**Product**
A standard-size digital servo for radio-controlled models. It turns an arm to the angle that the receiver commands.

**Who needs it and why**
Sport flyers and car drivers want a dependable replacement that drops into existing models. This is a middle-priced product: cost matters, but so does precise centring.

**Volume**
- 200,000 a year.

**Performance**
- Supply: 4.8 to 6 V from the receiver.
- Stall torque for a few seconds: 0.62 N m at 6 V, 0.51 N m at 4.8 V.
- Holding torque without time limit: at least 0.15 N m.
- Unloaded speed: 400 degrees/s at 6 V.
- Pulses of 1 to 2 ms command 90 degrees in all; longer and shorter pulses reach at least 70 degrees each way.
- Free play at the arm: no more than 2 degrees.

**Must fit**
- Airframe opening 39.5 x 20 mm, with screws on a 47.5 x 10 mm pattern.
- Arms that customers own: 23-tooth spline, 5.8 mm across.
- Pushrods of 1.2 mm wire, with a choice of radii from about 8 to 13 mm.
- Standard three-way plug, 2.54 mm pitch; at least 240 mm of free lead.

**Limits**
- Height 50 mm at most, arm and screw included.
- Space for the cable beyond the case's end: 10 mm.
- Mass 50 g at most, with arm and lead.

**Environment**
- Engine vibration, dust, fuel residue, up to 60 °C. Waterproofing isn't required.

**Our shop**
We mould plastics and rubber, machine small parts and assemble. Suppliers offer stamping, die casting, sintering, gear cutting, metal injection moulding, electronics, motors and standard hardware.

---

## What a stalled pushrod does

The motor must give 0.62 N m and 400 degrees/s from one reduction. To have some reserve it is sized for 0.68 N m, so at stall the pushrod pulls 0.68 / 0.013 = 52 N at a 13 mm radius, and 0.68 / 0.008 = 85 N at 8 mm. The second is the worst case for the bearings.

The pull acts 6.25 mm above the middle of the upper bearing, and the two bearings are about 13 mm apart. The upper one therefore takes 85 x 19.25 / 13 = 126 N, or about 145 N with its share of the gear force.

## Fitting the train into 38 mm

A three-pole ferrite motor, 15.5 mm in diameter and 18 mm long, gives 4.3 mN m at stall and 18,300 rpm. It has 10% fewer turns, of thicker wire, than a 16,500 rpm winding, which gives 3.9 mN m: only 0.50 N m at the horn at 4.8 V, and 404 degrees/s before any friction. The speed target, with 11% left for friction, sets a reduction near 245:1.

| Choice | Taken | Alternative | Why the alternative loses |
|---|---|---|---|
| Motor | Upright, under the gears | Lying along the case | Saves only 2.5 mm of height and needs a right-angle mesh |
| Stages | Four | Three | The mean ratio is 6.3; a 9-tooth pinion of module 0.7 then needs a wheel about 39 mm across |
| Axes | Gears 1 and 3 share a pin; gear 2 sits over the motor | Every gear on its own axis, in a row | 9 + 9 + 9 + 10.85 = 37.9 mm between the end axes alone |
| Compound gears | Plastic, about 2.1 g together | Brass | About six times denser: adds 11 g and takes 44 g to 55 g |
| Output bearings | One ball bearing above, a plain one below | Two ball bearings | Less play, but a second bearing to buy and house |

The case is 38.1 x 18.8 mm and has three parts. A deck in the middle part separates the gears above from the motor, potentiometer and board below. Each side is loaded through its own opening, and four long screws clamp the three parts together.

## From motor to horn

The ratio is 62/10 x 37/8 x 28/8 x 22/9 = 245. With about 90% efficiency per mesh, 65% in all, the torque is 0.0043 x 245 x 0.65 = 0.68 N m. Speed is 18,300 x 6 / 245 = 448 degrees/s before the gears' friction.

| Mesh | Module | Face in mesh | Tooth force at stall |
|---|---|---|---|
| Motor to gear 1 | 0.25 mm | 1.1 mm | 3 N |
| Gear 1 to gear 2 | 0.4 mm | 2.45 mm | 15 N |
| Gear 2 to gear 3 | 0.5 mm | 4.9 mm | 50 N |
| Gear 3 to output | 0.7 mm | 6.7 mm | 100 N |

Modules and faces grow with the force. Small pinions have thick teeth, their wheels thin ones, and each root is a full round. I estimate up to 74 MPa at the last wheel's roots, against about 115 MPa for damp filled nylon at room temperature and only about 90 MPa at 60 °C. With a face of 4.7 mm it would be 74 x 6.7 / 4.7 = 105 MPa, so hot teeth could strip in flight and leave the model out of control. Gear 3's wheel is loaded almost as highly: force over module and face is 50 / (0.5 x 4.9) = 20 N/mm², against 100 / (0.7 x 6.7) = 21 at the output. Gear 2's wheel has 15 / (0.4 x 2.45) = 15 N/mm², but thinner teeth. These faces rest on estimates: before release, stall tests on hot, damp gears must confirm all four wheels, gear 1's softer acetal among them.

The output gear's teeth reach 0.6 mm below gear 3's, which keeps its length on the deck's boss. The ball bearing sits 0.3 mm above gear 3.

Backlash falls from 0.05 mm at the motor to 0.025 mm at the output, where it reaches the horn directly. The moulds must hold gear centres within 0.03 mm.

Gear 2 is a cup over a tower on the deck. The motor pinion turns inside the tower, and the tower's top carries gear 2's pin. This puts motor and gear 2 on one axis.

## Holding and measuring the output

A 6 x 10 x 3 mm ball bearing sits in the top cover, directly under the horn. A bearing this size carries about 200 N statically, so 145 N is acceptable. Below, the output gear runs on a 4.8 mm boss of the deck with 0.1 mm of play.

The potentiometer's shaft passes through that boss into the output gear, so it reads the output itself and not the train's backlash. Four small ribs in the gear's slot grip the flats. The shaft's flats begin 0.4 mm below the boss's top, so the boss takes a push on the horn.

A lug on the output gear meets posts in the cover at 90 degrees each way, inside the potentiometer's 220-degree range. The controller accepts no more than 80 degrees, so the motor doesn't drive the lug against them.

## Heat at stall

At 6 V the stalled motor draws 1.7 A, or 10.2 W. After 3 s the controller cuts this to 0.5 A. The winding of about 3.5 ohms then makes 0.5² x 3.5 = 0.9 W, and the horn still has 0.68 x 0.5 / 1.7 = 0.2 N m.

## Pieces and processes

At 200,000 a year, moulds pay for every plastic and rubber part that isn't flat. They ask for draft, even walls and rounded inside corners.

| Piece | Material | Process |
|---|---|---|
| Three case parts | PA6-GF30 | Injection moulding |
| Gears 2 and 3, output gear | PA6-GF30 | Injection moulding; the pin bores of gears 2 and 3 reamed |
| Gear 1 | Acetal | Injection moulding, bore reamed |
| Motor pinion | Brass C360 | Parted from drawn pinion rod, drilled, reamed |
| Horn | PA6 | Injection moulding |
| Cable sleeve, four grommets | NBR | Rubber moulding |
| Board | FR4 | Etched, reflowed |
| Label, insulating pad | PET, foam | Die-cut |

Bought: motor, potentiometer, ball bearing, two hardened 1.5 mm pins, screws, eyelets and the lead with its plug and contacts.

## Wires clear of the moving parts

No wire crosses the moving joint. The three-core lead leaves through a rubber sleeve in the end wall, and its plug puts supply in the middle. Two motor wires and three potentiometer wires have loops of slack, so the board can lie beside the case during assembly.

## Building and opening it

1. Press the pins into the middle case and the pinion onto the motor.
2. Solder motor, potentiometer and lead to the board on the bench, and run them.
3. Screw in the potentiometer, stick on its pad, and push the motor onto its two pegs with a dab of glue.
4. Fit board, sleeve and bottom cover, then turn the case over.
5. Drop in greased gears 1 and 2, the output gear, then gear 3.
6. Press the bearing into the top cover, fit it, and drive the four screws from below.
7. Store neutral and throw in the controller, then fit the horn.

For service, the same four screws free both covers; the horn must come off before the top one.

## Check against the brief

| Target | Verdict |
|---|---|
| Supply 4.8 to 6 V | To be tested with the board; a regulator feeds its controller 3.3 V |
| 0.62 N m at 6 V | To be tested: 0.68 calculated, 10% above the target |
| 0.51 N m at 4.8 V | To be tested: 0.68 x 4.8 / 6 = 0.54 calculated. The gears' efficiency, taken as 65%, must be at least 0.51 / (0.0043 x 0.8 x 245) = 61%, and more once the voltage lost in lead, bridge and shunts is counted |
| 0.15 N m held | To be tested: 0.2 calculated before the motor's own friction, and the winding's 0.9 W must also escape at 60 °C |
| 400 degrees/s | To be tested: 448 calculated from the motor's free speed, before friction in the gears, and that leaves them 11% |
| 90 degrees in all; 70 each way | To be tested with the controller's firmware: 90 and 80 each way planned; the stops allow 90 each way |
| Free play 2 degrees | To be tested: estimate 1.5 |
| Opening and screw pattern | Met: 39.4 mm over the grommets' lips, 18.8 mm wide, for 39.5 x 20 mm; 47.5 x 10 mm |
| Spline, pushrods, plug | Met: 23 teeth, 5.8 mm across; 1.3 mm holes for 1.2 mm wire at 8, 10, 11 and 13 mm; 2.54 mm pitch |
| 240 mm lead | Met: about 270 mm from case to plug |
| Height 50 mm | Met: 47.9 mm over the horn screw |
| Cable space 10 mm | To be tested: the sleeve takes 6.6 mm, which leaves 3.4 mm for the lead's bend |
| Mass 50 g | Met: 44 g |
| Vibration, dust, fuel, 60 °C | To be tested, stalls at 60 °C first: 74 MPa estimated at the last wheel's roots, against about 90 |
| 200,000 a year | Processes suit it; capacity to be tested |
| Middle price | Not costed: parts, moulds and assembly must be priced before release |
| Precise centring | To be tested: the potentiometer reads the output itself, but the error at neutral has still to be worked out |

The trade-offs are mine. There is no clutch, so a crash can strip teeth, and the gears aren't meant for endless reversals at stall. The buyer has yet to be asked whether a dependable replacement may have these limits; if not, it needs a clutch or stronger gears. The plain lower bearing causes about half the free play, and its two moulded faces need their steel lapped to size after the first shots. At stall the deck's boss yields by an estimated 0.1 mm, which leaves little overlap between teeth in the last mesh. One pair of teeth parts before the next meets once the centres stand about 0.22 mm too far apart; the boss's yield, its play to one side and the tolerance on centres can add up to 0.1 + 0.05 + 0.03 = 0.18 mm. The stall tests must therefore measure the yield too, and the boss must be stiffened if it is more than estimated. The 20 mm pin under gear 3 also bends by an estimated 0.04 mm, mostly along the teeth's push and not out of the mesh. Stepped joints slow dust but don't stop water.

design.py (build123d, millimetres) builds the pieces and their assembly, and ends with product, the parts list, where each made piece names the folder of its shop programs. Its other words: bodies: what moves as one, the first standing still; joins: how the copies of a body hold; joints: a tree, each at 0 in the pose drawn; stops: copies that meet at the end of a range; couples: gears, screws, belts and cables; cables: drawn only; order: each copy with the way it comes from, and how far; show: about six seconds of the product at work; beside: lies by the product; yearly: how many are made in a year; spec: the ratings, loads, sizes and flows of such a product; drives: what moves each axis; tools: tool points with their payload. Part 1 of 2:

FILE: design.py
"""Standard-size digital RC servo: three-part case, four-stage spur train, potentiometer feedback."""
import math
from collections import namedtuple

from build123d import *


UP = (Align.CENTER, Align.CENTER, Align.MIN)
DOWN = (Align.CENTER, Align.CENTER, Align.MAX)
DRAFT = 0.6  # degrees
LEAD_IN, SMALL_LEAD_IN = 0.3, 0.15  # the small one where the wall has no room for more
ROOT_R = 0.4  # inside corners of the mouldings

# Axes, all upright and on the case's middle plane
OUTPUT_X = -9.7
MIDDLE_X = OUTPUT_X + 10.85  # pin of gears 1 and 3
FAR_X = MIDDLE_X + 9  # pin of gear 2, over the motor
TRAVEL = 90  # each way from neutral, to the stops
COMMAND_LIMIT = 80  # the controller takes no command beyond this, and brakes before it: only a hand reaches the stops

# Case
CASE_L, CASE_W, CASE_H, CASE_R = 38.1, 18.8, 41.3, 1.5
WALL, COVER_WALL = 1.05, 0.95
LOWER_SEAM_Z, UPPER_SEAM_Z = 2.1, 24
LIP_H, LIP_INSET, LIP_PLAY, LIP_LEAD_IN = 0.6, 0.55, 0.05, 0.2  # stepped joint at the upper seam
SCREW_X, SCREW_Y = 16.85, 7.2
SCREW_HOLE_D, SCREW_PILOT_D, SCREW_BOSS_R, COLUMN_R = 2.2, 1.6, 1.9, 2
SCREW_WAIST_Z = 16  # the long holes are cored from both ends and meet here
CORNERS = [(sx * SCREW_X, sy * SCREW_Y) for sx in (-1, 1) for sy in (-1, 1)]

# Top cover
SHOULDER_Z, ROOF_Z, ROOF_INSET = 36, 36.5, 0.5
CEILING_Z = 35.5
PLATFORM_Z, PLATFORM_W, BULGE_R, PLATFORM_EDGE_R = 39.2, 15.7, 8.7, 0.3
PLATFORM_CEILING_Z = 38
RAMP_TOP_X, RAMP_FOOT_X = 14, 18
BOSS_D, BOSS_EDGE_R, BOSS_HOLE_D = 11.9, 0.4, 6.3
GUSSET_T, GUSSET_REACH, GUSSET_TOP_Z, GUSSET_ANGLES = 1.3, 8.4, 41, (0, 120, 180, 240)
LUG_SPAN, LUG_Z, LUG_T, LUG_CORNER_R, LUG_ROOT_R = 53.6, 27, 2.1, 1.2, 1
RIB_T, RIB_ROOT_H, RIB_TIP_H = 1.2, 2.4, 1.1
MOUNT_L, MOUNT_W, SEAT_D, MOUTH_W = 47.5, 10, 4.6, 3.3  # standard servo mounting pattern
LABEL_X, LABEL_L, LABEL_W, LABEL_R, LABEL_T = 8.35, 9, 14, 1.2, 0.2
POST_R, POST_SWEEP = 5.4, 28  # stop posts
MIDDLE_SEAT_Z, PIN_BOSS_D = 34.3, 3.6  # upper pin seat

# Middle case, inside
DECK_UNDER_Z, DECK_Z, MOTOR_Z = 19.9, 21.1, 20.2  # the motor's face is let into the deck
RIM_WALL = 0.85  # at the lower seam, where the draft has thinned it
ROOM_END_X = 4.6
POCKET_PLAY, POCKET_WALL = 0.04, 1.25
PEG_D, PEG_H = 1.44, 1  # two pegs enter the motor's face: they clock it and take its torque
JOURNAL_D, JOURNAL_TOP_Z = 4.8, 27.4  # the output gear's lower bearing
DECK_RIB_T, DECK_RIB_H = 0.8, 3
TOWER_D, TOWER_TOP_Z, TOWER_GAP = 6.6, 26.9, 0.13  # hoods the pinion and carries the far pin; hollowed so that gear 1 drops past it
TOWER_SLIT = 0.8  # opens the far pin's seat toward gear 1; the teeth press the pin into the closed side
PINION_ROOM_Z, PIN_FLOOR_T = 23.7, 0.8
CRADLE_H, CRADLE_WALL = 1.5, 0.9  # centres the potentiometer
LEDGE_X, LEDGE_W, LEDGE_Y = -13.2, 1.2, 7.3

# Bottom cover
NOTCH_X, NOTCH_Y, NOTCH_H = 14.7, 5, 1.3
FLOOR_T = 1
SPIGOT_H, SPIGOT_T = 0.8, 0.9
BOARD_POSTS_X = (LEDGE_X, 3.2)

# Gear train, 245:1. In modules: the pinion's tooth thickness on the pitch circle, and how far each flank runs above and under it;
# a full round joins the flanks. Backlash is in mm, and least where it reaches the horn: those gears are of the case's nylon, and swell with it.
# The pinions' roots lie deep enough to clear the corners of the wheels' tips, also when the acetal of gear 1 is hot.
Gear = namedtuple("Gear", "teeth above under")
Stage = namedtuple("Stage", "module pressure_angle thickness backlash pinion wheel")
STAGE_1 = Stage(0.25, 20, 1.95, 0.05, Gear(10, 1.48, 0.37), Gear(62, 0.44, 1.3))  # motor to gear 1
STAGE_2 = Stage(0.4, 20, 2, 0.05, Gear(8, 1.45, 0.3), Gear(37, 0.5, 0.98))  # gear 1 to gear 2
STAGE_3 = Stage(0.5, 22.5, 1.8, 0.035, Gear(8, 1.27, 0.34), Gear(28, 0.6, 0.95))  # gear 2 to gear 3
STAGE_4 = Stage(0.7, 22.5, 1.7, 0.025, Gear(9, 1.22, 0.34), Gear(22, 0.64, 0.83))  # gear 3 to the output
END_PLAY, WHEEL_GAP = 0.1, 0.25  # between thrust faces, and between wheels that pass over each other
PIN_D, MIDDLE_PIN_L, FAR_PIN_L, PIN_TOP_Z = 1.5, 20, 14, 38.4
GEAR_BORE_D = 1.53  # reamed: 0.025 of play on the m6 pins
LOWER_SEAT_D, UPPER_SEAT_D = 1.49, 1.51  # the pins are pressed into the middle case, and the cover slips over them
GEAR_1_Z, GEAR_1_FACE, GEAR_2_FACE, GEAR_3_FACE = 21.3, 1.1, 2.45, 4.9
THRUST_HUB_D, THRUST_HUB_H = 2.6, 0.15  # on gear 1: gear 3 stands on it
CUP_D, CUP_BORE_D, CUP_ROOF_T, CUP_HUB_D = 9.3, 7.2, 1.2, 5.8  # gear 2 stands on the tower
GEAR_3_RECESS_D = 9.6
PINION_Z, PINION_H, PINION_BORE_D, PINION_LEAD_IN = 21.05, 2.4, 1.48, 0.1

# Output gear
OUTPUT_FACE, OUTPUT_ROOM_R = 7.3, 8.4  # the screw bosses are hollowed to this radius
OUTPUT_DROP = 0.6  # its teeth reach this far below gear 3, which keeps its length on the journal
COLLAR_D, RECESS_D, RECESS_DEPTH = 6.6, 9.8, 4.8
STOP_R, STOP_SWEEP, STOP_TOP_Z = 8, 24, 33.9
JOURNAL_PLAY = 0.1  # greased; both faces run as moulded
SLOT_PLAY, SLOT_TOP_Z = 0.1, 34.5
SLOT_RIB_R, SLOT_RIB_PITCH, SLOT_RIB_CRUSH = 0.3, 1.2, 0.04  # four ribs take the play out of the feedback
SPLINE_TEETH, SPLINE_D, SPLINE_ROOT_D, SPLINE_TOP_Z = 23, 5.8, 5.2, 45  # JR 23-tooth spline
SPLINE_PILOT_D = 2
INDEX_W, INDEX_DEPTH, INDEX_FROM = 0.4, 0.3, 1.1

# Horn
HORN_Z, ARM_Z, ARM_T = 41.7, 44.3, 1.9
HUB_D, HUB_TAPER, RING_H, HEAD_SEAT_D, HEAD_SEAT_Z, HORN_BORE_D = 8.6, 2, 0.7, 6.7, 46.3, 2.8
LONG_ARM = (15.2, 2.3, 4.9, 6, (10, 13))  # reach, tip radius, bulge of the tapered edge, where the taper starts, holes
SHORT_ARM = (13, 2.3, -4, 7.2, (8, 11))
ARM_HOLE_D, ARM_ROOT_R, ARM_EDGE_R = 1.3, 1, 0.25
SPLINE_GRIP = 0.04  # the socket is this much smaller across than the spline, so the horn is pushed on and has no play

# Bought parts
BEARING_BORE, BEARING_D, BEARING_W, BEARING_Z = 6, 10, 3, 37.5  # MR106ZZ
BEARING_PRESS, BEARING_SLIP = 0.03, 0.02  # the outer ring is pressed into the cover, and the inner one slips over the shaft
MOTOR_D, MOTOR_L, MOTOR_BOSS_D, MOTOR_BOSS_H = 15.5, 18, 4.4, 0.7
MOTOR_SHAFT_D, MOTOR_TAG_Y, MOTOR_TAG_H = 1.5, 5, 1
MOTOR_HOLE_D, MOTOR_HOLE_PITCH = 1.5, 10  # two locating holes in its face
POT_D, POT_H, POT_SHAFT_D, POT_FLATS, POT_SHAFT_TOP_Z = 12, 5, 3, 2.2, 30.2
POT_SHOULDER_Z = JOURNAL_TOP_Z - 0.4  # the flats begin under the journal's top, so that the journal takes a push on the horn
POT_EAR_R, POT_EAR_ANGLE, POT_EAR_D, POT_EAR_T = 8.3, -35, 4, 0.5
POT_TAG_PITCH, POT_TAG_Y, POT_TAG_H = 2, 4.8, 2
POT_EAR = (POT_EAR_R * math.cos(math.radians(POT_EAR_ANGLE)), POT_EAR_R * math.sin(math.radians(POT_EAR_ANGLE)))
CASE_SCREW = (2, 28, 3.4, 1.2)  # thread, length, head across, head high
POT_SCREW = (2, 5, 3.4, 1.2)
HORN_SCREW = (2.6, 8, 6.4, 1.6)
PLUG_L, PLUG_W, PLUG_T, PLUG_PITCH, CONTACT_L, CONTACT_W = 14, 7.9, 2.6, 2.54, 11, 1.8  # JR servo plug

# Board, wires and lead
BOARD_Z, BOARD_T, BOARD_FROM_X, BOARD_GAP, BOARD_PLAY = 4.2, 0.8, -16.9, 0.25, 0.15
LEAD_D, WIRE_D = 1.1, 0.8
LEAD_HOLE_D, WIRE_HOLE_D = 0.9, 0.7
LEAD_PADS = [(-14.6, k * 2) for k in (-1, 0, 1)]  # ground, supply, signal
POT_PADS = [(OUTPUT_X + k * POT_TAG_PITCH, -6.7) for k in (-1, 1, 0)]  # ground, wiper, 3.3 V, in the order of the tags
POT_LOOPS = [(7.8, -4, 10.2), (9, -2, 7.8), (10.2, 0, 9)]  # slack, so that the board can lie beside the case: height out, reach, height back
MOTOR_PADS = [(2, k * 5.6) for k in (-1, 1)]
MOTOR_LOOP_X, MOTOR_LOOP_Y, MOTOR_LOOP_R = -6, 6.6, 2.6  # slack of the motor's wires, under the board
PAD_D, PAD_T = 8, 2  # insulating foam
SLEEVE_L, SLEEVE_W, SLEEVE_H, SLEEVE_SHOULDER = 6.8, 4.8, 2.7, 0.2
SLEEVE_FLANGE, SLEEVE_FLANGE_T = 0.7, 0.9
SLEEVE_SQUEEZE, SLEEVE_GRIP = 0.3, 0.15  # the case squeezes the neck, and the passage grips the lead

# Mounting hardware, supplied loose
GROMMET_L, GROMMET_W, GROMMET_R, GROMMET_FLANGE_T = 7.4, 8.4, 1, 1.5
GROMMET_DISH_D, GROMMET_DISH_DEPTH = 5.4, 0.4
GROMMET_LIP_T, GROMMET_LIP_H, GROMMET_LIP_GAP = 0.6, 1, 0.05  # the lip lies between the case and the edge of a 39.5 opening
GROMMET_H = 2 * GROMMET_FLANGE_T + LUG_T
EYELET_D, EYELET_WALL, EYELET_FLANGE_D, EYELET_L, EYELET_SQUEEZE = 3, 0.3, 5, 4, 0.3

# Worked out from the above
LIP_Z = UPPER_SEAM_Z + LIP_H
FOOT_INSET = (UPPER_SEAM_Z - LOWER_SEAM_Z) * math.tan(math.radians(DRAFT))  # what the draft takes off at the lower seam
ROOM_X, ROOM_Y = CASE_L / 2 - FOOT_INSET - RIM_WALL, CASE_W / 2 - FOOT_INSET - RIM_WALL
POCKET_MOUTH_R = (MOTOR_D + POCKET_PLAY) / 2 + (MOTOR_Z - LOWER_SEAM_Z) * math.tan(math.radians(DRAFT))
BOARD_TOP_Z = BOARD_Z + BOARD_T
LEAD_Z = LOWER_SEAM_Z + (SLEEVE_H - SLEEVE_SQUEEZE) / 2
GEAR_2_Z = GEAR_1_Z + GEAR_1_FACE + WHEEL_GAP
GEAR_3_Z = GEAR_2_Z + GEAR_2_FACE + WHEEL_GAP
OUTPUT_Z = GEAR_3_Z - OUTPUT_DROP
POST_Z = GEAR_3_WHEEL_Z = OUTPUT_Z + OUTPUT_FACE + WHEEL_GAP
GEARS_TOP_Z = GEAR_3_WHEEL_Z + GEAR_3_FACE
GEAR_1_H, GEAR_2_H, GEAR_3_H = GEAR_3_Z - GEAR_1_Z, GEARS_TOP_Z - GEAR_2_Z, GEARS_TOP_Z - GEAR_3_Z
CUP_DEPTH, GEAR_3_WEB_H = TOWER_TOP_Z - GEAR_2_Z, MIDDLE_SEAT_Z - END_PLAY - GEAR_3_Z
FAR_SEAT_Z = GEARS_TOP_Z + END_PLAY
POT_Z = DECK_UNDER_Z - POT_H


def polar(radius, degrees):
    return radius * math.cos(math.radians(degrees)), radius * math.sin(math.radians(degrees))


def level(z):
    return Plane.XY.offset(z)


def outline(inset=0.0):
    """The case in plan."""
    with BuildSketch() as plan:
        RectangleRounded(CASE_L - 2 * inset, CASE_W - 2 * inset, max(CASE_R - inset, 0.4))
    return plan.sketch


def corner_blocks(x, y, radius):
    """Four blocks that fill the corners beyond x and y."""
    with BuildSketch() as blocks:
        with GridLocations(2 * x + CASE_W / 2, 2 * y + CASE_W / 2, 2, 2):
            RectangleRounded(CASE_W / 2, CASE_W / 2, radius)
    return blocks.sketch


def screw_columns(radius=SCREW_BOSS_R):
    return corner_blocks(SCREW_X - radius, SCREW_Y - radius, radius)


def gear_room(wall):
    """The room round the gears in plan, between the four screw bosses."""
    with BuildSketch() as room:
        add(outline(wall))
        add(screw_columns(), mode=Mode.SUBTRACT)
    return room.sketch


def boss_reliefs():
    """What the output gear needs of the two screw bosses beside it."""
    with BuildSketch() as reliefs:
        with Locations((OUTPUT_X, 0)):
            Circle(OUTPUT_ROOM_R)
        add(screw_columns(SCREW_BOSS_R + ROOT_R), mode=Mode.INTERSECT)
    return reliefs.sketch


def sector(inner, outer, start, sweep):
    with BuildSketch() as piece:
        Polygon((0, 0), polar(2 * outer, start), polar(2 * outer, start + sweep), align=None)
        Circle(outer, mode=Mode.INTERSECT)
        Circle(inner, mode=Mode.SUBTRACT)
    return piece.sketch


def lead_in(diameter, way, size=LEAD_IN):
    """Chamfers the mouth of a hole at each current location; way is 1 if the hole goes up from there, -1 if down."""
    Cone(diameter / 2 + size, diameter / 2, size, rotation=(0 if way > 0 else 180, 0, 0), align=UP, mode=Mode.SUBTRACT)


def round_corner(part, z, diameter):
    """Rounds the inside corner that runs round the axis at that height, nearest that diameter."""
    rims = part.edges().filter_by(GeomType.CIRCLE).filter_by_position(Axis.Z, z - 0.01, z + 0.01).filter_by(lambda e: e.is_closed)
    fillet(min(rims, key=lambda e: abs(2 * e.radius - diameter)), ROOT_R)


def tip_radius(stage, gear):
    return stage.module * (gear.teeth / 2 + gear.above)


def teeth(stage, gear, thickness):
    """Involute teeth, one of them on +x; under the base circle a flank runs on toward the centre. Each root is one round, tangent to both flanks."""
    angle, radius, pitch = math.radians(stage.pressure_angle), stage.module * gear.teeth / 2, 360 / gear.teeth
    base, foot, tip = radius * math.cos(angle), radius - stage.module * gear.under, tip_radius(stage, gear)
    slope = lambda r: math.acos(min(base / r, 1))
    involute = lambda a: math.tan(a) - a
    half = lambda r: math.degrees(thickness / (2 * radius) + involute(angle) - involute(slope(r)))
    flank = [foot, *[base / math.cos(slope(foot) + (slope(tip) - slope(foot)) * f) for f in (0.35, 0.6, 0.82, 1)]]
    gap = math.radians(pitch / 2 - half(foot))
    root = foot * (math.cos(gap) - math.sin(gap) * math.tan(math.pi / 4 - (slope(foot) + gap) / 2))
    edges = []
    for at in (k * pitch for k in range(gear.teeth)):
        rising, falling = [polar(r, at - half(r)) for r in flank], [polar(r, at + half(r)) for r in reversed(flank)]
        run = [*rising, polar(tip, at), *falling, polar(root, at + pitch / 2), polar(foot, at + pitch - half(foot))]
        edges += [Edge.make_three_point_arc(*run[i:i + 3]) for i in range(0, len(run) - 2, 2)]
    return Face(Wire(edges))


def pinion(stage):
    return teeth(stage, stage.pinion, stage.module * stage.thickness)


def wheel(stage):
    return teeth(stage, stage.wheel, stage.module * (math.pi - stage.thickness) - stage.backlash)


def spline(grip=0.0):
    pitch = 360 / SPLINE_TEETH
    steps = ((SPLINE_ROOT_D, -0.42), (SPLINE_D, -0.1), (SPLINE_D, 0.1), (SPLINE_ROOT_D, 0.42))
    return Face(Wire.make_polygon([polar((d - grip) / 2, (k + f) * pitch) for k in range(SPLINE_TEETH) for d, f in steps]))


def flatted(play=0.0):
    """Section of the potentiometer's shaft end."""
    with BuildSketch() as section:
        Circle(POT_SHAFT_D / 2 + play)
        Rectangle(POT_FLATS + play, 2 * POT_SHAFT_D, mode=Mode.INTERSECT)
    return section.sketch


def platform(inset, foot_z, top_z, ramp_shift, taper):
    """The raised part of the top cover, with its bulge over gear 3 and its ramp; inset, the room under it."""
    with BuildPart() as body:
        with BuildSketch(level(foot_z)):
            with Locations((MIDDLE_X, 0)):
                Circle(BULGE_R - inset)
                Rectangle(CASE_L / 2, PLATFORM_W - 2 * inset, align=(Align.MIN, Align.CENTER))
        extrude(amount=top_z - foot_z, taper=taper)
        split(bisect_by=Plane((RAMP_TOP_X - ramp_shift, 0, top_z), z_dir=(PLATFORM_Z - ROOF_Z, 0, RAMP_FOOT_X - RAMP_TOP_X)), keep=Keep.BOTTOM)
        rim = body.edges().filter_by(lambda e: e.bounding_box().max.Z > top_z - 0.01 and e.length > 3)
        fillet(rim.filter_by(Axis.Y, reverse=True), PLATFORM_EDGE_R)
    return body.part


def make_top_cover():
    lug_top = LUG_Z + LUG_T
    with BuildPart() as gussets:
        with BuildSketch(level(SHOULDER_Z)):
            for angle in GUSSET_ANGLES:
                with Locations(Location((OUTPUT_X, 0), angle)):
                    Rectangle(GUSSET_REACH + 1, GUSSET_T, align=(Align.MIN, Align.CENTER))
        extrude(amount=GUSSET_TOP_Z - SHOULDER_Z, taper=DRAFT)
        with Locations((OUTPUT_X, 0, ROOF_Z)):
            Cone(GUSSET_REACH, BOSS_D / 2 - BOSS_EDGE_R / 2, GUSSET_TOP_Z - ROOF_Z, align=UP, mode=Mode.INTERSECT)
    with BuildPart() as upper_room:
        add(platform(WALL, CEILING_Z, PLATFORM_CEILING_Z, 0.4, DRAFT))
        extrude(screw_columns(SCREW_BOSS_R + 1.5 * ROOT_R), PLATFORM_Z, mode=Mode.SUBTRACT)
    with BuildPart() as room:
        with BuildSketch(level(LIP_Z)):
            add(gear_room(COVER_WALL))
        extrude(amount=CEILING_Z - LIP_Z)
        draft(room.faces().filter_by(Axis.Z, reverse=True), level(LIP_Z), DRAFT)
        fillet(room.edges().group_by(Axis.Z)[-1], ROOT_R)
        add(upper_room.part)
        extrude(Pos(Z=LIP_Z) * boss_reliefs(), POST_Z - LIP_Z)
        with BuildSketch(level(POST_Z)):  # stop posts
            with Locations((OUTPUT_X, 0)):
                face = 180 - TRAVEL - STOP_SWEEP / 2
                add(sector(POST_R, CASE_W / 2 + 2, face - POST_SWEEP, POST_SWEEP))
                add(sector(POST_R, CASE_W / 2 + 2, -face, POST_SWEEP))
        extrude(amount=CEILING_Z - POST_Z, mode=Mode.SUBTRACT)
        with Locations((MIDDLE_X, 0, MIDDLE_SEAT_Z), (FAR_X, 0, FAR_SEAT_Z)):  # pin bosses
            Cylinder(PIN_BOSS_D / 2, PLATFORM_Z - MIDDLE_SEAT_Z, align=UP, mode=Mode.SUBTRACT)
    with BuildPart() as cover:
        with BuildSketch(level(UPPER_SEAM_Z)):  # skirt
            add(outline())
        extrude(amount=LUG_Z - UPPER_SEAM_Z)
        with BuildSketch(level(LUG_Z)):  # walls
            add(outline())
        extrude(amount=SHOULDER_Z - LUG_Z, taper=DRAFT)
        fillet(cover.edges().group_by(Axis.Z)[-1], 0.2)
        with BuildSketch(level(SHOULDER_Z)):  # roof, set back by a small step
            add(outline(ROOF_INSET))
        extrude(amount=ROOF_Z - SHOULDER_Z)
        fillet(cover.edges().group_by(Axis.Z)[-1], 0.2)
        with BuildSketch(level(LUG_Z)):  # lugs with keyhole slots
            RectangleRounded(LUG_SPAN, CASE_W, LUG_CORNER_R)
            with GridLocations(MOUNT_L, MOUNT_W, 2, 2):
                Circle(SEAT_D / 2, mode=Mode.SUBTRACT)
            with GridLocations(LUG_SPAN, MOUNT_W, 2, 2):
                Rectangle(LUG_SPAN - MOUNT_L, MOUTH_W, mode=Mode.SUBTRACT)
        extrude(amount=LUG_T, taper=DRAFT)
        root_x = CASE_L / 2 - 0.05
        with BuildSketch(Plane.XZ):  # fillets at the lugs' roots
            with Locations((0, lug_top)):
                Rectangle(2 * (root_x + LUG_ROOT_R), LUG_ROOT_R, align=(Align.CENTER, Align.MIN))
            with Locations(*[(side * (root_x + LUG_ROOT_R), lug_top + LUG_ROOT_R) for side in (-1, 1)]):
                Circle(LUG_ROOT_R, mode=Mode.SUBTRACT)
        extrude(amount=CASE_W / 2 - CASE_R, both=True)
        with BuildSketch(Plane.XZ):  # ribs between the slots
            half = [(LUG_SPAN / 2 - 0.1, lug_top), (LUG_SPAN / 2 - 0.2, lug_top + RIB_TIP_H), (root_x - 0.1, lug_top + RIB_ROOT_H)]
            Polygon(*half, *[(-x, z) for x, z in reversed(half)], align=None)
        extrude(amount=RIB_T / 2, both=True)
        with BuildSketch(level(ROOF_Z)):  # output boss
            with Locations((OUTPUT_X, 0)):
                Circle(BOSS_D / 2)
        extrude(amount=CASE_H - ROOF_Z, taper=DRAFT)
        fillet(cover.edges().group_by(Axis.Z)[-1], BOSS_EDGE_R)
        round_corner(cover, ROOF_Z, BOSS_D)
        add(platform(0, SHOULDER_Z, PLATFORM_Z, 0, 1.5))
        add(gussets.part)
        with BuildSketch(level(PLATFORM_Z)):  # recess for the label
            with Locations((LABEL_X, 0)):
                RectangleRounded(LABEL_L + 0.3, LABEL_W + 0.3, LABEL_R + 0.15)
        extrude(amount=-LABEL_T, mode=Mode.SUBTRACT)
        with BuildSketch(level(UPPER_SEAM_Z)):  # rebate for the middle case's lip
            add(outline(LIP_INSET - LIP_PLAY))
        extrude(amount=LIP_H, mode=Mode.SUBTRACT)
        add(room.part, mode=Mode.SUBTRACT)
        with BuildSketch(Plane.XZ.move(Pos(OUTPUT_X, 0))):  # bearing pocket: its floor touches the outer ring only
            seat_r, floor_z, relief_r = (BEARING_D - BEARING_PRESS) / 2, BEARING_Z + BEARING_W, BEARING_D / 2 - 0.6
            Polygon((0, CEILING_Z), (seat_r + LEAD_IN, CEILING_Z), (seat_r, BEARING_Z), (seat_r, floor_z), (relief_r, floor_z),
                    (relief_r, floor_z + 0.1), (BOSS_HOLE_D / 2, floor_z + 0.1), (BOSS_HOLE_D / 2, CASE_H), (0, CASE_H), align=None)
        revolve(axis=Axis((OUTPUT_X, 0, 0), (0, 0, 1)), mode=Mode.SUBTRACT)
        for x, z, size in ((MIDDLE_X, MIDDLE_SEAT_Z, LEAD_IN), (FAR_X, FAR_SEAT_Z, SMALL_LEAD_IN)):  # pin seats
            with Locations((x, 0, z)):
                Cylinder(UPPER_SEAT_D / 2, PIN_TOP_Z + END_PLAY - z, align=UP, mode=Mode.SUBTRACT)
                lead_in(UPPER_SEAT_D, 1, size)
        with Locations(*[(x, y, LIP_Z) for x, y in CORNERS]):  # pilot holes for the case screws
            Cylinder(SCREW_PILOT_D / 2, CEILING_Z - LIP_Z, align=UP, mode=Mode.SUBTRACT)
            lead_in(SCREW_PILOT_D, 1)
    return cover.part


def lower_room():
    """The room for the board and the potentiometer in plan, at the lower seam."""
    with BuildSketch() as room:
        with Locations((-ROOM_X, 0)):
            Rectangle(ROOM_X + ROOM_END_X, 2 * ROOM_Y, align=(Align.MIN, Align.CENTER))
        add(screw_columns(COLUMN_R), mode=Mode.SUBTRACT)
    return room.sketch


def pinion_room():
    """The opening through the deck and up into the tower: it centres the motor's boss, and breaks out of the tower's side where gear 1 meets the pinion."""
    with BuildPart() as room:
        with BuildSketch(level(MOTOR_Z)):
            with Locations((FAR_X, 0)):
                Circle((MOTOR_BOSS_D + POCKET_PLAY) / 2)
        extrude(amount=PINION_ROOM_Z - MOTOR_Z, taper=DRAFT)
    return room.part


def screw_holes(to_z):
    """The four long holes, widening from their waist to that height."""
    with BuildPart() as holes:
        with BuildSketch(level(SCREW_WAIST_Z)):
            with Locations(*CORNERS):
                Circle(SCREW_HOLE_D / 2)
        extrude(amount=to_z - SCREW_WAIST_Z, taper=-DRAFT)
    return holes.part


def make_middle_case():
    with BuildPart() as tower:
        with BuildSketch(level(DECK_Z)):
            with Locations((FAR_X, 0)):
                Circle(TOWER_D / 2)
        extrude(amount=TOWER_TOP_Z - DECK_Z, taper=DRAFT)
        with BuildSketch(level(DECK_Z)):
            with Locations((MIDDLE_X, 0)):
                Circle(tip_radius(STAGE_1, STAGE_1.wheel) + TOWER_GAP)
        extrude(amount=TOWER_TOP_Z - DECK_Z, taper=-DRAFT, mode=Mode.SUBTRACT)
        with Locations((FAR_X, 0, PIN_TOP_Z - FAR_PIN_L)):
            Box(TOWER_D, TOWER_SLIT, FAR_PIN_L, align=(Align.MAX, Align.CENTER, Align.MIN), mode=Mode.SUBTRACT)
    with BuildPart() as pegs:
        with Locations(*[(FAR_X, side * MOTOR_HOLE_PITCH / 2, MOTOR_Z) for side in (-1, 1)]):
            Cylinder(PEG_D / 2, PEG_H, align=DOWN)
        chamfer(pegs.edges().group_by(Axis.Z)[0], LEAD_IN)
    with BuildPart() as room:
        with BuildSketch(level(LOWER_SEAM_Z)):
            add(lower_room())
        extrude(amount=DECK_UNDER_Z - LOWER_SEAM_Z, taper=DRAFT)
        fillet(room.edges().group_by(Axis.Z)[-1], ROOT_R)
        with BuildSketch(level(DECK_UNDER_Z)):  # wall of the motor's pocket and two ribs: their ends are the board's ledges
            with Locations((FAR_X, 0)):
                Circle(MOTOR_D / 2 + POCKET_WALL)
            with Locations(*[(LEDGE_X, side * (LEDGE_Y + 1)) for side in (-1, 1)]):
                Rectangle(LEDGE_W + 0.2, 2.3)
        extrude(amount=BOARD_TOP_Z - DECK_UNDER_Z, taper=DRAFT, mode=Mode.SUBTRACT)
        with BuildSketch(level(DECK_UNDER_Z)):  # cradle of the potentiometer
            with Locations((OUTPUT_X, 0)):
                Circle(POT_D / 2 + CRADLE_WALL)
                Circle(POT_D / 2 + 0.05, mode=Mode.SUBTRACT)
        extrude(amount=-CRADLE_H, mode=Mode.SUBTRACT)
        with Locations((MIDDLE_X, 0, PIN_TOP_Z - MIDDLE_PIN_L - PIN_FLOOR_T)):  # boss under the middle pin
            Cylinder(PIN_BOSS_D / 2, MIDDLE_PIN_L, align=UP, mode=Mode.SUBTRACT)
        with BuildSketch(level(DECK_UNDER_Z)):  # boss for the potentiometer's screw
            with Locations((OUTPUT_X + POT_EAR[0], POT_EAR[1])):
                Circle(POT_EAR_D / 2 + 0.1)
        extrude(amount=POT_EAR_T - POT_H, taper=DRAFT, mode=Mode.SUBTRACT)
    with BuildPart() as well:  # above the deck
        with BuildSketch(level(DECK_Z)):
            add(gear_room(WALL))
        extrude(amount=LIP_Z - DECK_Z)
        draft(well.faces().filter_by(Axis.Z, reverse=True), level(UPPER_SEAM_Z), -DRAFT)
        fillet(well.edges().group_by(Axis.Z)[0], ROOT_R)
        extrude(Pos(Z=UPPER_SEAM_Z) * boss_reliefs(), LIP_H)
    with BuildPart() as case:
        with BuildSketch(level(UPPER_SEAM_Z)):
            add(outline())
        extrude(amount=LOWER_SEAM_Z - UPPER_SEAM_Z, taper=DRAFT)
        with BuildSketch(level(UPPER_SEAM_Z)):  # lip
            add(outline(LIP_INSET))
        extrude(amount=LIP_H)
        chamfer(case.edges().group_by(Axis.Z)[-1], LIP_LEAD_IN)
        add(well.part, mode=Mode.SUBTRACT)
        add(room.part, mode=Mode.SUBTRACT)
        with Locations((FAR_X, 0, LOWER_SEAM_Z)):  # motor's pocket
            Cone(POCKET_MOUTH_R, (MOTOR_D + POCKET_PLAY) / 2, MOTOR_Z - LOWER_SEAM_Z, align=UP, mode=Mode.SUBTRACT)
        add(pegs.part)
        with BuildSketch(level(DECK_Z)):  # ribs from the journal to the walls
            with Locations((OUTPUT_X, 0)):
                Rectangle(DECK_RIB_T, CASE_W - WALL)
                Rectangle(CASE_L / 2 + OUTPUT_X - WALL / 2, DECK_RIB_T, align=(Align.MAX, Align.CENTER))
        extrude(amount=DECK_RIB_H)
        with Locations((OUTPUT_X, 0, DECK_Z)):  # journal
            Cylinder(JOURNAL_D / 2, JOURNAL_TOP_Z - DECK_Z, align=UP)
        chamfer(case.edges().group_by(Axis.Z)[-1], LIP_LEAD_IN)
        with Locations((MIDDLE_X, 0, DECK_Z)):  # thrust pad of gear 1
            Cylinder(PIN_BOSS_D / 2, GEAR_1_Z - DECK_Z, align=UP)
        add(tower.part)
        add(pinion_room(), mode=Mode.SUBTRACT)
        with Locations((FAR_X, 0, MOTOR_Z)):
            lead_in(MOTOR_BOSS_D + POCKET_PLAY, 1, SMALL_LEAD_IN)
        with Locations((OUTPUT_X, 0, DECK_UNDER_Z)):  # way for the potentiometer's shaft
            Cylinder(POT_SHAFT_D / 2 + 0.08, JOURNAL_TOP_Z - DECK_UNDER_Z, align=UP, mode=Mode.SUBTRACT)
            lead_in(POT_SHAFT_D + 0.16, 1)
        for x, z, length, size in ((MIDDLE_X, GEAR_1_Z, MIDDLE_PIN_L, LEAD_IN), (FAR_X, TOWER_TOP_Z, FAR_PIN_L, SMALL_LEAD_IN)):  # pin seats
            with Locations((x, 0, z)):
                Cylinder(LOWER_SEAT_D / 2, z - PIN_TOP_Z + length, align=DOWN, mode=Mode.SUBTRACT)
                lead_in(LOWER_SEAT_D, -1, size)
        with Locations((OUTPUT_X + POT_EAR[0], POT_EAR[1], POT_Z + POT_EAR_T)):  # pilot hole of the potentiometer's screw
            Cylinder(SCREW_PILOT_D / 2, POT_SCREW[1] - POT_EAR_T + 0.6, align=UP, mode=Mode.SUBTRACT)
            lead_in(SCREW_PILOT_D, 1)
        for z in (LOWER_SEAM_Z, LIP_Z):
            add(screw_holes(z), mode=Mode.SUBTRACT)
        with Locations((-CASE_L / 2, 0, LEAD_Z)):  # notch for the cable sleeve
            Box(4 * WALL, SLEEVE_W - SLEEVE_SQUEEZE, SLEEVE_H - SLEEVE_SQUEEZE, mode=Mode.SUBTRACT)
    return case.part


def make_bottom_cover():
    """Its two corner pads at the label end reach under the motor's can, and keep it on its pegs."""
    spigot_y = ROOM_Y - LIP_PLAY
    with BuildPart() as cover:
        with BuildSketch(level(LOWER_SEAM_Z)):
            add(outline(FOOT_INSET))
        extrude(amount=-LOWER_SEAM_Z, taper=2)
        with BuildSketch():  # notches for the screws' heads
            add(corner_blocks(NOTCH_X, NOTCH_Y, 2))
        extrude(amount=NOTCH_H, mode=Mode.SUBTRACT)
        with BuildSketch(level(FLOOR_T)):  # tray
            Rectangle(2 * ROOM_X, 2 * (spigot_y - SPIGOT_T))
            add(corner_blocks(NOTCH_X - 0.8, NOTCH_Y - 0.8, 2.8), mode=Mode.SUBTRACT)
        extrude(amount=LOWER_SEAM_Z - FLOOR_T, mode=Mode.SUBTRACT)
        fillet(cover.faces().filter_by(Axis.Z).filter_by_position(Axis.Z, FLOOR_T - 0.01, FLOOR_T + 0.01).edges(), ROOT_R)
        first, last = COLUMN_R - SCREW_X + LIP_PLAY, ROOM_END_X - LIP_PLAY
        with BuildSketch(level(LOWER_SEAM_Z)):  # spigots inside the side walls, from end to end of the room
            with Locations(*[((first + last) / 2, side * (spigot_y - SPIGOT_T / 2)) for side in (-1, 1)]):
                Rectangle(last - first, SPIGOT_T)
        extrude(amount=SPIGOT_H)
        chamfer(cover.edges().group_by(Axis.Z)[-1].filter_by(Axis.Y), LEAD_IN)
        with BuildSketch(level(LOWER_SEAM_Z)):  # posts under the board
            with Locations(*[(x, side * (spigot_y - SPIGOT_T / 2)) for x in BOARD_POSTS_X for side in (-1, 1)]):
                Rectangle(LEDGE_W, SPIGOT_T)
        extrude(amount=BOARD_Z - BOARD_PLAY - LOWER_SEAM_Z)
        chamfer(cover.edges().group_by(Axis.Z)[-1].filter_by(lambda e: abs(e.center().Y) > spigot_y - 0.01), LIP_LEAD_IN)
        with Locations(*[(x, y, NOTCH_H) for x, y in CORNERS]):
            Cylinder(SCREW_HOLE_D / 2, LOWER_SEAM_Z - NOTCH_H, align=UP, mode=Mode.SUBTRACT)
    return cover.part


def make_motor_pinion():
    with BuildPart() as gear:
        extrude(pinion(STAGE_1), PINION_H, dir=(0, 0, 1))
        Cylinder(PINION_BORE_D / 2, PINION_H, align=UP, mode=Mode.SUBTRACT)
        chamfer(gear.edges().filter_by(lambda e: e.is_closed).sort_by(Axis.Z)[0], PINION_LEAD_IN)
    return gear.part


def pin_bore(bottom, top):
    """Cuts a gear's bore, with the larger lead-in at the lower end, where the pin enters."""
    with Locations((0, 0, bottom)):
        Cylinder(GEAR_BORE_D / 2, top - bottom, align=UP, mode=Mode.SUBTRACT)
        lead_in(GEAR_BORE_D, 1)
    with Locations((0, 0, top)):
        lead_in(GEAR_BORE_D, -1, SMALL_LEAD_IN)


def make_gear_1():
    with BuildPart() as gear:
        extrude(wheel(STAGE_1), GEAR_1_FACE, dir=(0, 0, 1))
        extrude(pinion(STAGE_2), GEAR_1_H - THRUST_HUB_H, dir=(0, 0, 1))
        Cylinder(THRUST_HUB_D / 2, GEAR_1_H, align=UP)
        pin_bore(0, GEAR_1_H)
    return gear.part


def make_gear_2():
    roof_z = CUP_DEPTH + CUP_ROOF_T
    with BuildPart() as gear:
        extrude(wheel(STAGE_2), GEAR_2_FACE, dir=(0, 0, 1))
        with BuildSketch(level(GEAR_2_FACE)):
            Circle(CUP_D / 2)
        extrude(amount=roof_z - GEAR_2_FACE, taper=2)
        fillet(gear.edges().group_by(Axis.Z)[-1], 2 * ROOT_R)
        round_corner(gear, GEAR_2_FACE, CUP_D)
        with BuildSketch(level(roof_z)):  # the hub backs the pinion's teeth
            Circle(CUP_HUB_D / 2)
        extrude(amount=GEAR_2_H - GEAR_3_FACE - WHEEL_GAP - roof_z, taper=2)
        round_corner(gear, roof_z, CUP_HUB_D)
        extrude(Pos(Z=roof_z) * pinion(STAGE_3), GEAR_2_H - roof_z, dir=(0, 0, 1))
        with BuildSketch():
            Circle(CUP_BORE_D / 2)
        extrude(amount=CUP_DEPTH, taper=1, mode=Mode.SUBTRACT)
        pin_bore(CUP_DEPTH, GEAR_2_H)
    return gear.part


def make_gear_3():
    with BuildPart() as gear:
        extrude(Pos(Z=GEAR_3_H) * wheel(STAGE_3), GEAR_3_FACE, dir=(0, 0, -1))
        extrude(pinion(STAGE_4), GEAR_3_H, dir=(0, 0, 1))
        with BuildSketch(level(GEAR_3_H)):  # cored to an even web; the cover's pin boss dips into it
            Circle(GEAR_3_RECESS_D / 2)
        extrude(amount=GEAR_3_WEB_H - GEAR_3_H, taper=5, mode=Mode.SUBTRACT)
        round_corner(gear, GEAR_3_WEB_H, GEAR_3_RECESS_D)
        pin_bore(0, GEAR_3_WEB_H)
    return gear.part


def spline_pilot():
    """Pilot hole of the horn's screw, from the spline's end down into the slot."""
    with BuildPart() as hole:
        with BuildSketch(level(SPLINE_TOP_Z - OUTPUT_Z)):
            Circle(SPLINE_PILOT_D / 2)
        extrude(amount=SLOT_TOP_Z - SPLINE_TOP_Z, taper=-DRAFT)
    return hole.part


def make_output_gear():
    web_z, collar_z, root_z, top_z = OUTPUT_FACE - RECESS_DEPTH, BEARING_Z - OUTPUT_Z, CASE_H - OUTPUT_Z, SPLINE_TOP_Z - OUTPUT_Z
    with BuildPart() as splined:
        extrude(Pos(Z=root_z) * spline(), top_z - root_z, dir=(0, 0, 1))
        with BuildSketch(Plane.XZ):  # lead-in for the horn
            Polygon((SPLINE_ROOT_D / 2 - 0.05, top_z), (SPLINE_D, top_z), (SPLINE_D, top_z - SPLINE_D / 2 - LEAD_IN), align=None)
        revolve(axis=Axis.Z, mode=Mode.SUBTRACT)
    with BuildPart() as gear:
        extrude(wheel(STAGE_4), OUTPUT_FACE, dir=(0, 0, 1))
        with BuildSketch(level(OUTPUT_FACE)):
            Circle(RECESS_D / 2)
        extrude(amount=-RECESS_DEPTH, taper=2, mode=Mode.SUBTRACT)
        with BuildSketch(Plane.XZ):  # collar and bearing seat
            seat_r = (BEARING_BORE - BEARING_SLIP) / 2
            Polygon((0, web_z), (COLLAR_D / 2 + 0.07, web_z), (COLLAR_D / 2, collar_z), (seat_r, collar_z), (seat_r, collar_z + BEARING_W), (SPLINE_D / 2 + 0.02, root_z), (0, root_z), align=None)
        revolve(axis=Axis.Z)
        for diameter in (RECESS_D, COLLAR_D):
            round_corner(gear, web_z, diameter)
        add(splined.part)
        with BuildSketch(level(web_z)):  # rib across the recess, under the stop lug
            add(sector(BEARING_BORE / 2, RECESS_D / 2 + ROOT_R, 180 - STOP_SWEEP / 2, STOP_SWEEP))
        extrude(amount=RECESS_DEPTH)
        with BuildSketch(level(OUTPUT_FACE)):  # stop lug, on teeth that never mesh
            add(sector(BEARING_BORE / 2, STOP_R, 180 - STOP_SWEEP / 2, STOP_SWEEP))
        extrude(amount=STOP_TOP_Z - OUTPUT_Z - OUTPUT_FACE)
        Cylinder((JOURNAL_D + JOURNAL_PLAY) / 2, JOURNAL_TOP_Z + END_PLAY - OUTPUT_Z, align=UP, mode=Mode.SUBTRACT)
        lead_in(JOURNAL_D + JOURNAL_PLAY, 1)
        with BuildSketch():  # slot for the potentiometer's shaft
            add(flatted(SLOT_PLAY))
            with GridLocations(POT_FLATS + 2 * (SLOT_RIB_R - SLOT_RIB_CRUSH), SLOT_RIB_PITCH, 2, 2):
                Circle(SLOT_RIB_R, mode=Mode.SUBTRACT)
        extrude(amount=SLOT_TOP_Z - OUTPUT_Z, mode=Mode.SUBTRACT)
        add(spline_pilot(), mode=Mode.SUBTRACT)
        with Locations((0, 0, top_z)):
            lead_in(SPLINE_PILOT_D, -1)
        with Locations((-INDEX_FROM, 0, top_z)):  # marks the stop lug's side
            Box(SPLINE_D, INDEX_W, 2 * INDEX_DEPTH, align=(Align.MAX, Align.CENTER, Align.CENTER), mode=Mode.SUBTRACT)
    return gear.part


def arm_pair(reach, tip_r, bulge, waist, holes):
    """Two opposite arms of the horn along x: one edge is straight, the other bulges to +y or -y and tapers."""
    centre, side = reach - tip_r, math.copysign(1, bulge)
    touch = math.degrees(math.atan2(abs(bulge), waist - centre) - math.acos(tip_r / math.hypot(bulge, waist - centre)))
    dx, dy = polar(tip_r, side * touch)
    with BuildSketch() as arms:
        with BuildLine():
            Polyline((centre + dx, dy), (waist, bulge), (0, bulge), (0, -side * tip_r), (centre, -side * tip_r))
            ThreePointArc((centre, -side * tip_r), (reach, 0), (centre + dx, dy))
        make_face()
        with Locations(*[(r, 0) for r in holes]):
            Circle(ARM_HOLE_D / 2, mode=Mode.SUBTRACT)
        mirror(about=Plane.YZ)
    return arms.sketch


def make_horn():
    arm_z = ARM_Z - HORN_Z
    with BuildPart() as horn:
        with BuildSketch(level(arm_z)) as star:
            add(arm_pair(*SHORT_ARM))
            add(arm_pair(*LONG_ARM), rotation=90)
            Circle(HUB_D / 2 + ARM_EDGE_R + 0.05)
            fillet(star.vertices().filter_by(lambda v: math.hypot(v.X, v.Y) < SHORT_ARM[3] and abs(v.X * v.Y) > 1), ARM_ROOT_R)
        extrude(amount=ARM_T)
        fillet(horn.faces().sort_by(Axis.Z)[-1].outer_wire().edges(), ARM_EDGE_R)
        with BuildSketch(level(arm_z)):  # hub
            Circle(HUB_D / 2)
        extrude(amount=-arm_z, taper=HUB_TAPER)
        with BuildSketch(level(arm_z + ARM_T)):  # ring round the screw's head
            Circle(HUB_D / 2)
        extrude(amount=RING_H, taper=15)
        with Locations((0, 0, HEAD_SEAT_Z - HORN_Z)):
            Cylinder(HEAD_SEAT_D / 2, ARM_T, align=UP, mode=Mode.SUBTRACT)
        Cylinder(HORN_BORE_D / 2, HEAD_SEAT_Z - HORN_Z, align=UP, mode=Mode.SUBTRACT)
        extrude(spline(SPLINE_GRIP), SPLINE_TOP_Z - HORN_Z, dir=(0, 0, 1), mode=Mode.SUBTRACT)
        Cone(SPLINE_D / 2 + 0.15, SPLINE_ROOT_D / 2 - 0.05, 0.5, align=UP, mode=Mode.SUBTRACT)  # lead-in
    return horn.part


def make_label():
    with BuildPart() as label:
        with BuildSketch():
            RectangleRounded(LABEL_L, LABEL_W, LABEL_R)
        extrude(amount=LABEL_T)
    return label.part


def make_board():
    with BuildPart() as board:
        with BuildSketch() as plan:
            with Locations((BOARD_FROM_X, 0)):
                Rectangle(ROOM_END_X - BOARD_GAP - BOARD_FROM_X, 2 * (ROOM_Y - BOARD_GAP), align=(Align.MIN, Align.CENTER))
            add(screw_columns(COLUMN_R + BOARD_GAP), mode=Mode.SUBTRACT)
            with Locations((FAR_X, 0)):
                Circle(MOTOR_D / 2 + 2 * BOARD_GAP, mode=Mode.SUBTRACT)
        extrude(amount=BOARD_T)
        with Locations(*LEAD_PADS):
            Hole(LEAD_HOLE_D / 2)
        with Locations(*POT_PADS, *MOTOR_PADS):
            Hole(WIRE_HOLE_D / 2)
    return board.part


def make_insulating_pad():
    with BuildPart() as pad:
        Cylinder(PAD_D / 2, PAD_T, align=UP)
    return pad.part


def lead_way(length):
    """The passage for the three cores, along x from the sleeve's inner face."""
    with BuildPart() as way:
        with BuildSketch(Plane.YZ.offset(SLEEVE_FLANGE_T)):
            SlotOverall(3 * LEAD_D - SLEEVE_GRIP, LEAD_D - SLEEVE_GRIP)
        extrude(amount=-length)
    return way.part


def make_cable_sleeve():
    """Origin: the middle of the flange's face that bears inside the end wall."""
    neck_l = RIM_WALL + 0.1
    with BuildPart() as sleeve:
        with BuildSketch(Plane.YZ):
            RectangleRounded(SLEEVE_W + 2 * SLEEVE_FLANGE, SLEEVE_H + 2 * SLEEVE_FLANGE, 0.5)
        extrude(amount=SLEEVE_FLANGE_T)
        with BuildSketch(Plane.YZ):
            Rectangle(SLEEVE_W, SLEEVE_H)
        extrude(amount=-neck_l)
        with BuildSketch(Plane.YZ.offset(-neck_l)):
            RectangleRounded(SLEEVE_W + 2 * SLEEVE_SHOULDER, SLEEVE_H + 2 * SLEEVE_SHOULDER, 0.8)
        extrude(amount=-SLEEVE_L, taper=math.degrees(math.atan(SLEEVE_SHOULDER / SLEEVE_L)))
        add(lead_way(2 * SLEEVE_L), mode=Mode.SUBTRACT)
    return sleeve.part


def make_grommet():
    """A square-flanged spool, dished at both ends. The lower flange runs on to the case, and ends there in a lip."""
    lip_x = (CASE_L - MOUNT_L) / 2 + GROMMET_LIP_GAP
    with BuildPart() as grommet:
        for z in (0, GROMMET_H - GROMMET_FLANGE_T):
            with BuildSketch(level(z)):
                RectangleRounded(GROMMET_L, GROMMET_W, GROMMET_R)
            extrude(amount=GROMMET_FLANGE_T)
        with Locations((lip_x, 0, 0)):
            Box(-lip_x, GROMMET_W, GROMMET_FLANGE_T, align=(Align.MIN, Align.CENTER, Align.MIN))
            Box(GROMMET_LIP_T, GROMMET_W, GROMMET_LIP_H, align=(Align.MIN, Align.CENTER, Align.MAX))
        Cylinder(SEAT_D / 2, GROMMET_H, align=UP)
        Cylinder((EYELET_D - EYELET_SQUEEZE) / 2, GROMMET_H, align=UP, mode=Mode.SUBTRACT)
        with Locations((0, 0, 0), (0, 0, GROMMET_H)):
            Cylinder(GROMMET_DISH_D / 2, 2 * GROMMET_DISH_DEPTH, mode=Mode.SUBTRACT)
    return grommet.part


def make_eyelet():
    with BuildPart() as eyelet:
        Cylinder(EYELET_D / 2, EYELET_L, align=UP)
        Cylinder(EYELET_FLANGE_D / 2, EYELET_WALL, align=DOWN)
        Hole(EYELET_D / 2 - EYELET_WALL)
    return eyelet.part


def screw(thread, length, head_d, head_h):
    """Thread-forming screw with a domed, cross-recessed head; the shank points to -z."""
    with BuildPart() as part:
        with BuildSketch(Plane.XZ):
            with BuildLine():
                Polyline((0, head_h), (0, -length), (0.35 * thread, -length), (thread / 2, 0.4 * thread - length), (thread / 2, 0), (head_d / 2, 0), (head_d / 2, 0.4 * head_h))
                TangentArc((0, head_h), (head_d / 2, 0.4 * head_h), tangent=(1, 0))
            make_face()
        revolve(axis=Axis.Z)
        with BuildPart(mode=Mode.SUBTRACT):
            with Locations((0, 0, head_h)):
                Cone(0.08 * head_d, 0.29 * head_d, 0.85 * head_h, align=DOWN)
            with BuildSketch():
                Rectangle(head_d, 0.13 * head_d)
                Rectangle(0.13 * head_d, head_d)
                Rectangle(0.27 * head_d, 0.27 * head_d, rotation=45)
            extrude(amount=head_h, mode=Mode.INTERSECT)
    return part.part


def make_case_screw():
    return screw(*CASE_SCREW)


def make_potentiometer_screw():
    return screw(*POT_SCREW)


def make_horn_screw():
    return screw(*HORN_SCREW)


def pin(length):
    with BuildPart() as part:
        Cylinder(PIN_D / 2, length, align=UP)
        chamfer(part.edges().filter_by(GeomType.CIRCLE), 0.15)
    return part.part


def make_middle_pin():
    return pin(MIDDLE_PIN_L)


def make_far_pin():
    return pin(FAR_PIN_L)


def bearing_ring(bore, outside):
    with BuildPart() as ring:
        Cylinder(outside / 2, BEARING_W, align=UP)
        Hole(bore / 2)
        chamfer(ring.edges().filter_by(GeomType.CIRCLE), 0.1)
    return ring.part


def make_bearing_inner_ring():
    return bearing_ring(BEARING_BORE, BEARING_BORE + 1.2)


def make_bearing_outer_ring():
    """With its balls and shields."""
    return bearing_ring(BEARING_BORE + 1.26, BEARING_D)

def make_motor_stator():
    """Can with its magnet, brush cap and tags. Origin: the middle of the front face."""
    with BuildPart() as can:
        Cylinder(MOTOR_D / 2, MOTOR_L, align=DOWN)
        fillet(can.edges().sort_by(Axis.Z)[-1], 0.6)
        Cylinder(MOTOR_BOSS_D / 2, MOTOR_BOSS_H, align=UP)
        chamfer(can.edges().sort_by(Axis.Z)[-1], SMALL_LEAD_IN)
        with GridLocations(0, MOTOR_HOLE_PITCH, 1, 2):
            Cylinder(MOTOR_HOLE_D / 2, PEG_H + 0.2, align=DOWN, mode=Mode.SUBTRACT)
        with Locations((0, 0, -MOTOR_L)):
            Cylinder(MOTOR_BOSS_D / 2, 1, align=DOWN)
            with GridLocations(0, 2 * MOTOR_TAG_Y, 1, 2):
                Box(1.6, 0.3, MOTOR_TAG_H, align=DOWN)
        with Locations((0, 0, -1.5)):
            Cylinder(MOTOR_D / 2 - 2.3, MOTOR_L - 3.5, align=DOWN, mode=Mode.SUBTRACT)
        Hole(MOTOR_SHAFT_D / 2 + 0.02)
    return can.part


def make_motor_rotor():
    """Shaft, three-pole armature and commutator."""
    pole_r = MOTOR_D / 2 - 2.6
    with BuildPart() as rotor:
        with BuildSketch(level(-2.5)):
            Circle(pole_r)
            with PolarLocations(pole_r, 3):
                Rectangle(5, 1.4, mode=Mode.SUBTRACT)
        extrude(amount=-10)
        with Locations((0, 0, -1.6)):
            Cylinder(1.6, MOTOR_L - 3.7, align=DOWN)
        with Locations((0, 0, -MOTOR_L - 0.9)):
            Cylinder(MOTOR_SHAFT_D / 2, MOTOR_L + 0.9 + PINION_Z + PINION_H - MOTOR_Z, align=UP)
        chamfer(rotor.edges().sort_by(Axis.Z)[-1], 0.15)
    return rotor.part


def make_potentiometer_body():
    """Origin: the middle of the rear face."""
    with BuildPart() as body:
        Cylinder(POT_D / 2, POT_H, align=UP)
        chamfer(body.edges().sort_by(Axis.Z)[-1], LEAD_IN)
        with BuildSketch():
            SlotCenterPoint((POT_EAR[0] / 2, POT_EAR[1] / 2), POT_EAR, POT_EAR_D)
            with Locations(POT_EAR):
                Circle(SCREW_HOLE_D / 2, mode=Mode.SUBTRACT)
        extrude(amount=POT_EAR_T)
        with Locations(*[(k * POT_TAG_PITCH, POT_TAG_Y) for k in (-1, 0, 1)]):
            Box(1.1, 0.3, POT_TAG_H, align=DOWN)
        with Locations((0, 0, 1)):
            Cylinder(POT_SHAFT_D / 2 + 0.02, POT_H, align=UP, mode=Mode.SUBTRACT)
            Cylinder(POT_D / 2 - 1.5, 1.7, align=UP, mode=Mode.SUBTRACT)
    return body.part


def make_potentiometer_shaft():
    """Wiper disc and flatted shaft."""
    with BuildPart() as shaft:
        with Locations((0, 0, 1.05)):
            Cylinder(POT_D / 2 - 1.8, 1.6, align=UP)
            Cylinder(POT_SHAFT_D / 2, POT_SHOULDER_Z - POT_Z - 1.05, align=UP)
        extrude(Pos(Z=POT_SHOULDER_Z - POT_Z) * flatted(), POT_SHAFT_TOP_Z - POT_SHOULDER_Z)
        chamfer(shaft.edges().group_by(Axis.Z)[-1], LEAD_IN)
    return shaft.part


def make_plug_housing():
    """Lies on z = 0; the cores enter at x = 0. Two bevelled edges key it."""
    with BuildPart() as housing:
        Box(PLUG_L, PLUG_W, PLUG_T, align=(Align.MIN, Align.CENTER, Align.MIN))
        chamfer(housing.edges().filter_by(Axis.X).group_by(Axis.Z)[0], 0.5)
        with Locations(*[(0.42 * PLUG_L, side * (PLUG_W / 2 + 11.8), 0) for side in (-1, 1)]):  # finger grips
            Cylinder(12, PLUG_T, align=UP, mode=Mode.SUBTRACT)
        with Locations(*[(0, k * PLUG_PITCH, PLUG_T / 2) for k in (-1, 0, 1)]):
            Box(PLUG_L - 0.8, CONTACT_W, CONTACT_W, align=(Align.MIN, Align.CENTER, Align.CENTER), mode=Mode.SUBTRACT)
            Box(PLUG_L, 0.9, 0.9, align=(Align.MIN, Align.CENTER, Align.CENTER), mode=Mode.SUBTRACT)
            with Locations((0.65 * PLUG_L, 0, 0)):  # latch windows
                Box(2.4, 1.4, PLUG_T, align=UP, mode=Mode.SUBTRACT)
    return housing.part


def make_plug_contact():
    with BuildPart() as contact:
        with BuildSketch(Plane.YZ):
            Rectangle(CONTACT_W, CONTACT_W)
            Rectangle(LEAD_D + 0.1, LEAD_D + 0.1, mode=Mode.SUBTRACT)
        extrude(amount=CONTACT_L)
    return contact.part


def meshing(angle, stage, toward):
    """How far the pinion of a stage is turned when its wheel is turned by angle; toward is the way from wheel to pinion."""
    return toward + 180 - (180 - stage.wheel.teeth * (toward - angle)) / stage.pinion.teeth


GEAR_3_ANGLE = meshing(0, STAGE_4, 0)
GEAR_2_ANGLE = meshing(GEAR_3_ANGLE, STAGE_3, 0)
GEAR_1_ANGLE = meshing(GEAR_2_ANGLE, STAGE_2, 180)
MOTOR_ANGLE = meshing(GEAR_1_ANGLE, STAGE_1, 0)

# The lead, 280 long, as it lies from the sleeve's tip: length, degrees turned to the left, height at the end
LEAD_START_X = -ROOM_X - RIM_WALL - 0.1 - SLEEVE_L
LEAD_RUN = [(4, -36, 3.5), (22, 6, 3.5), (24, 14, 3.5), (52, 0, 0.6), (68, 184, 0.6), (74, 0, 0.6), (14, -32, 1)]
FAN_L = 7  # the cores part before the plug


def lead_stations():
    """Place, height and heading of the middle core, at most 12 mm apart."""
    x, y, z, heading = LEAD_START_X, 0, LEAD_Z, 180
    stations = [(x, y, z, heading)]
    for length, turn, height in LEAD_RUN:
        count = math.ceil(length / 12)
        rise = (height - z) / count
        for _ in range(count):
            dx, dy = polar(length / count, heading + turn / count / 2)
            x, y, z, heading = x + dx, y + dy, z + rise, heading + turn / count
            stations.append((x, y, z, heading))
    return stations


LEAD_END = lead_stations()[-1]
PLUG_AT = Location((LEAD_END[0], LEAD_END[1], 0), LEAD_END[3]) * Pos(FAN_L, 0)


def lead_core(k):
    """From its pad on the board, through the sleeve, to its contact in the plug; k is -1, 0 or 1."""
    x, y = LEAD_PADS[k + 1]
    points = [([x, y, LEAD_Z + 0.1], [-1, 0.35 * -k, 0]), ([-ROOM_X + SLEEVE_FLANGE_T, k * LEAD_D, LEAD_Z], [-1, 0, 0])]
    for x, y, z, heading in lead_stations():
        dx, dy = polar(k * LEAD_D, heading - 90)
        points.append(([x + dx, y + dy, z], [*polar(1, heading), 0]))
    for along in (0, 3):
        points.append((list((PLUG_AT * Pos(along, -k * PLUG_PITCH, PLUG_T / 2)).position), [*polar(1, LEAD_END[3]), 0]))
    return [["case", *point] for point in points]


def potentiometer_wire(k):
    """From its tag, round a loop of slack, to its pad; k is -1, 0 (the wiper) or 1."""
    (x, y), (out_z, reach, back_z), tag_x, bend = POT_PADS[k + 1], POT_LOOPS[k + 1], OUTPUT_X + k * POT_TAG_PITCH, 3 * WIRE_D
    down, out, across, back = [0, 0, -1], [1, 0, 0], [0, -1, 0], [-1, 0, 0]
    points = [([tag_x, POT_TAG_Y, POT_Z - POT_TAG_H], down), ([tag_x, POT_TAG_Y, out_z + bend], down), ([tag_x + bend, POT_TAG_Y, out_z], out),
              ([reach - bend, POT_TAG_Y, out_z], out), ([reach, POT_TAG_Y - bend, out_z], across), ([reach, y + bend, back_z], across), ([reach - bend, y, back_z], back),
              ([x + bend, y, back_z], back), ([x, y, back_z - bend], down), ([x, y, BOARD_TOP_Z], down)]
    return [["case", *point] for point in points]


def motor_wire(x, y):
    """From its tag, round a loop of slack on the cover's floor, and up to its pad."""
    side, z = math.copysign(1, y), MOTOR_Z - MOTOR_L - MOTOR_TAG_H + WIRE_D / 2
    rise, back_y = BOARD_Z - z, MOTOR_LOOP_Y - 2 * MOTOR_LOOP_R
    slant = polar(1, side * 45)
    points = [([FAR_X - 0.8, side * MOTOR_TAG_Y, z], [-1, 0, 0]), ([x + 1, side * MOTOR_LOOP_Y, z], [-1, 0, 0]), ([MOTOR_LOOP_X, side * MOTOR_LOOP_Y, z], [-1, 0, 0]),
              ([MOTOR_LOOP_X - MOTOR_LOOP_R, side * (back_y + MOTOR_LOOP_R), z], [0, -side, 0]), ([MOTOR_LOOP_X, side * back_y, z], [1, 0, 0]),
              ([x - rise * slant[0], y - rise * slant[1], z], [*slant, 0]), ([x, y, BOARD_Z], [0, 0, 1])]
    return [["case", *point] for point in points]


# Grommets and eyelets are supplied loose, and lie behind the servo
GROMMETS_AT = [Location((x, y, GROMMET_H), (180, 0, 90)) for x in (-16, -6) for y in (15, 25)]
EYELETS_AT = [Location((x, y, EYELET_WALL)) for x in (3, 9) for y in (14, 20)]
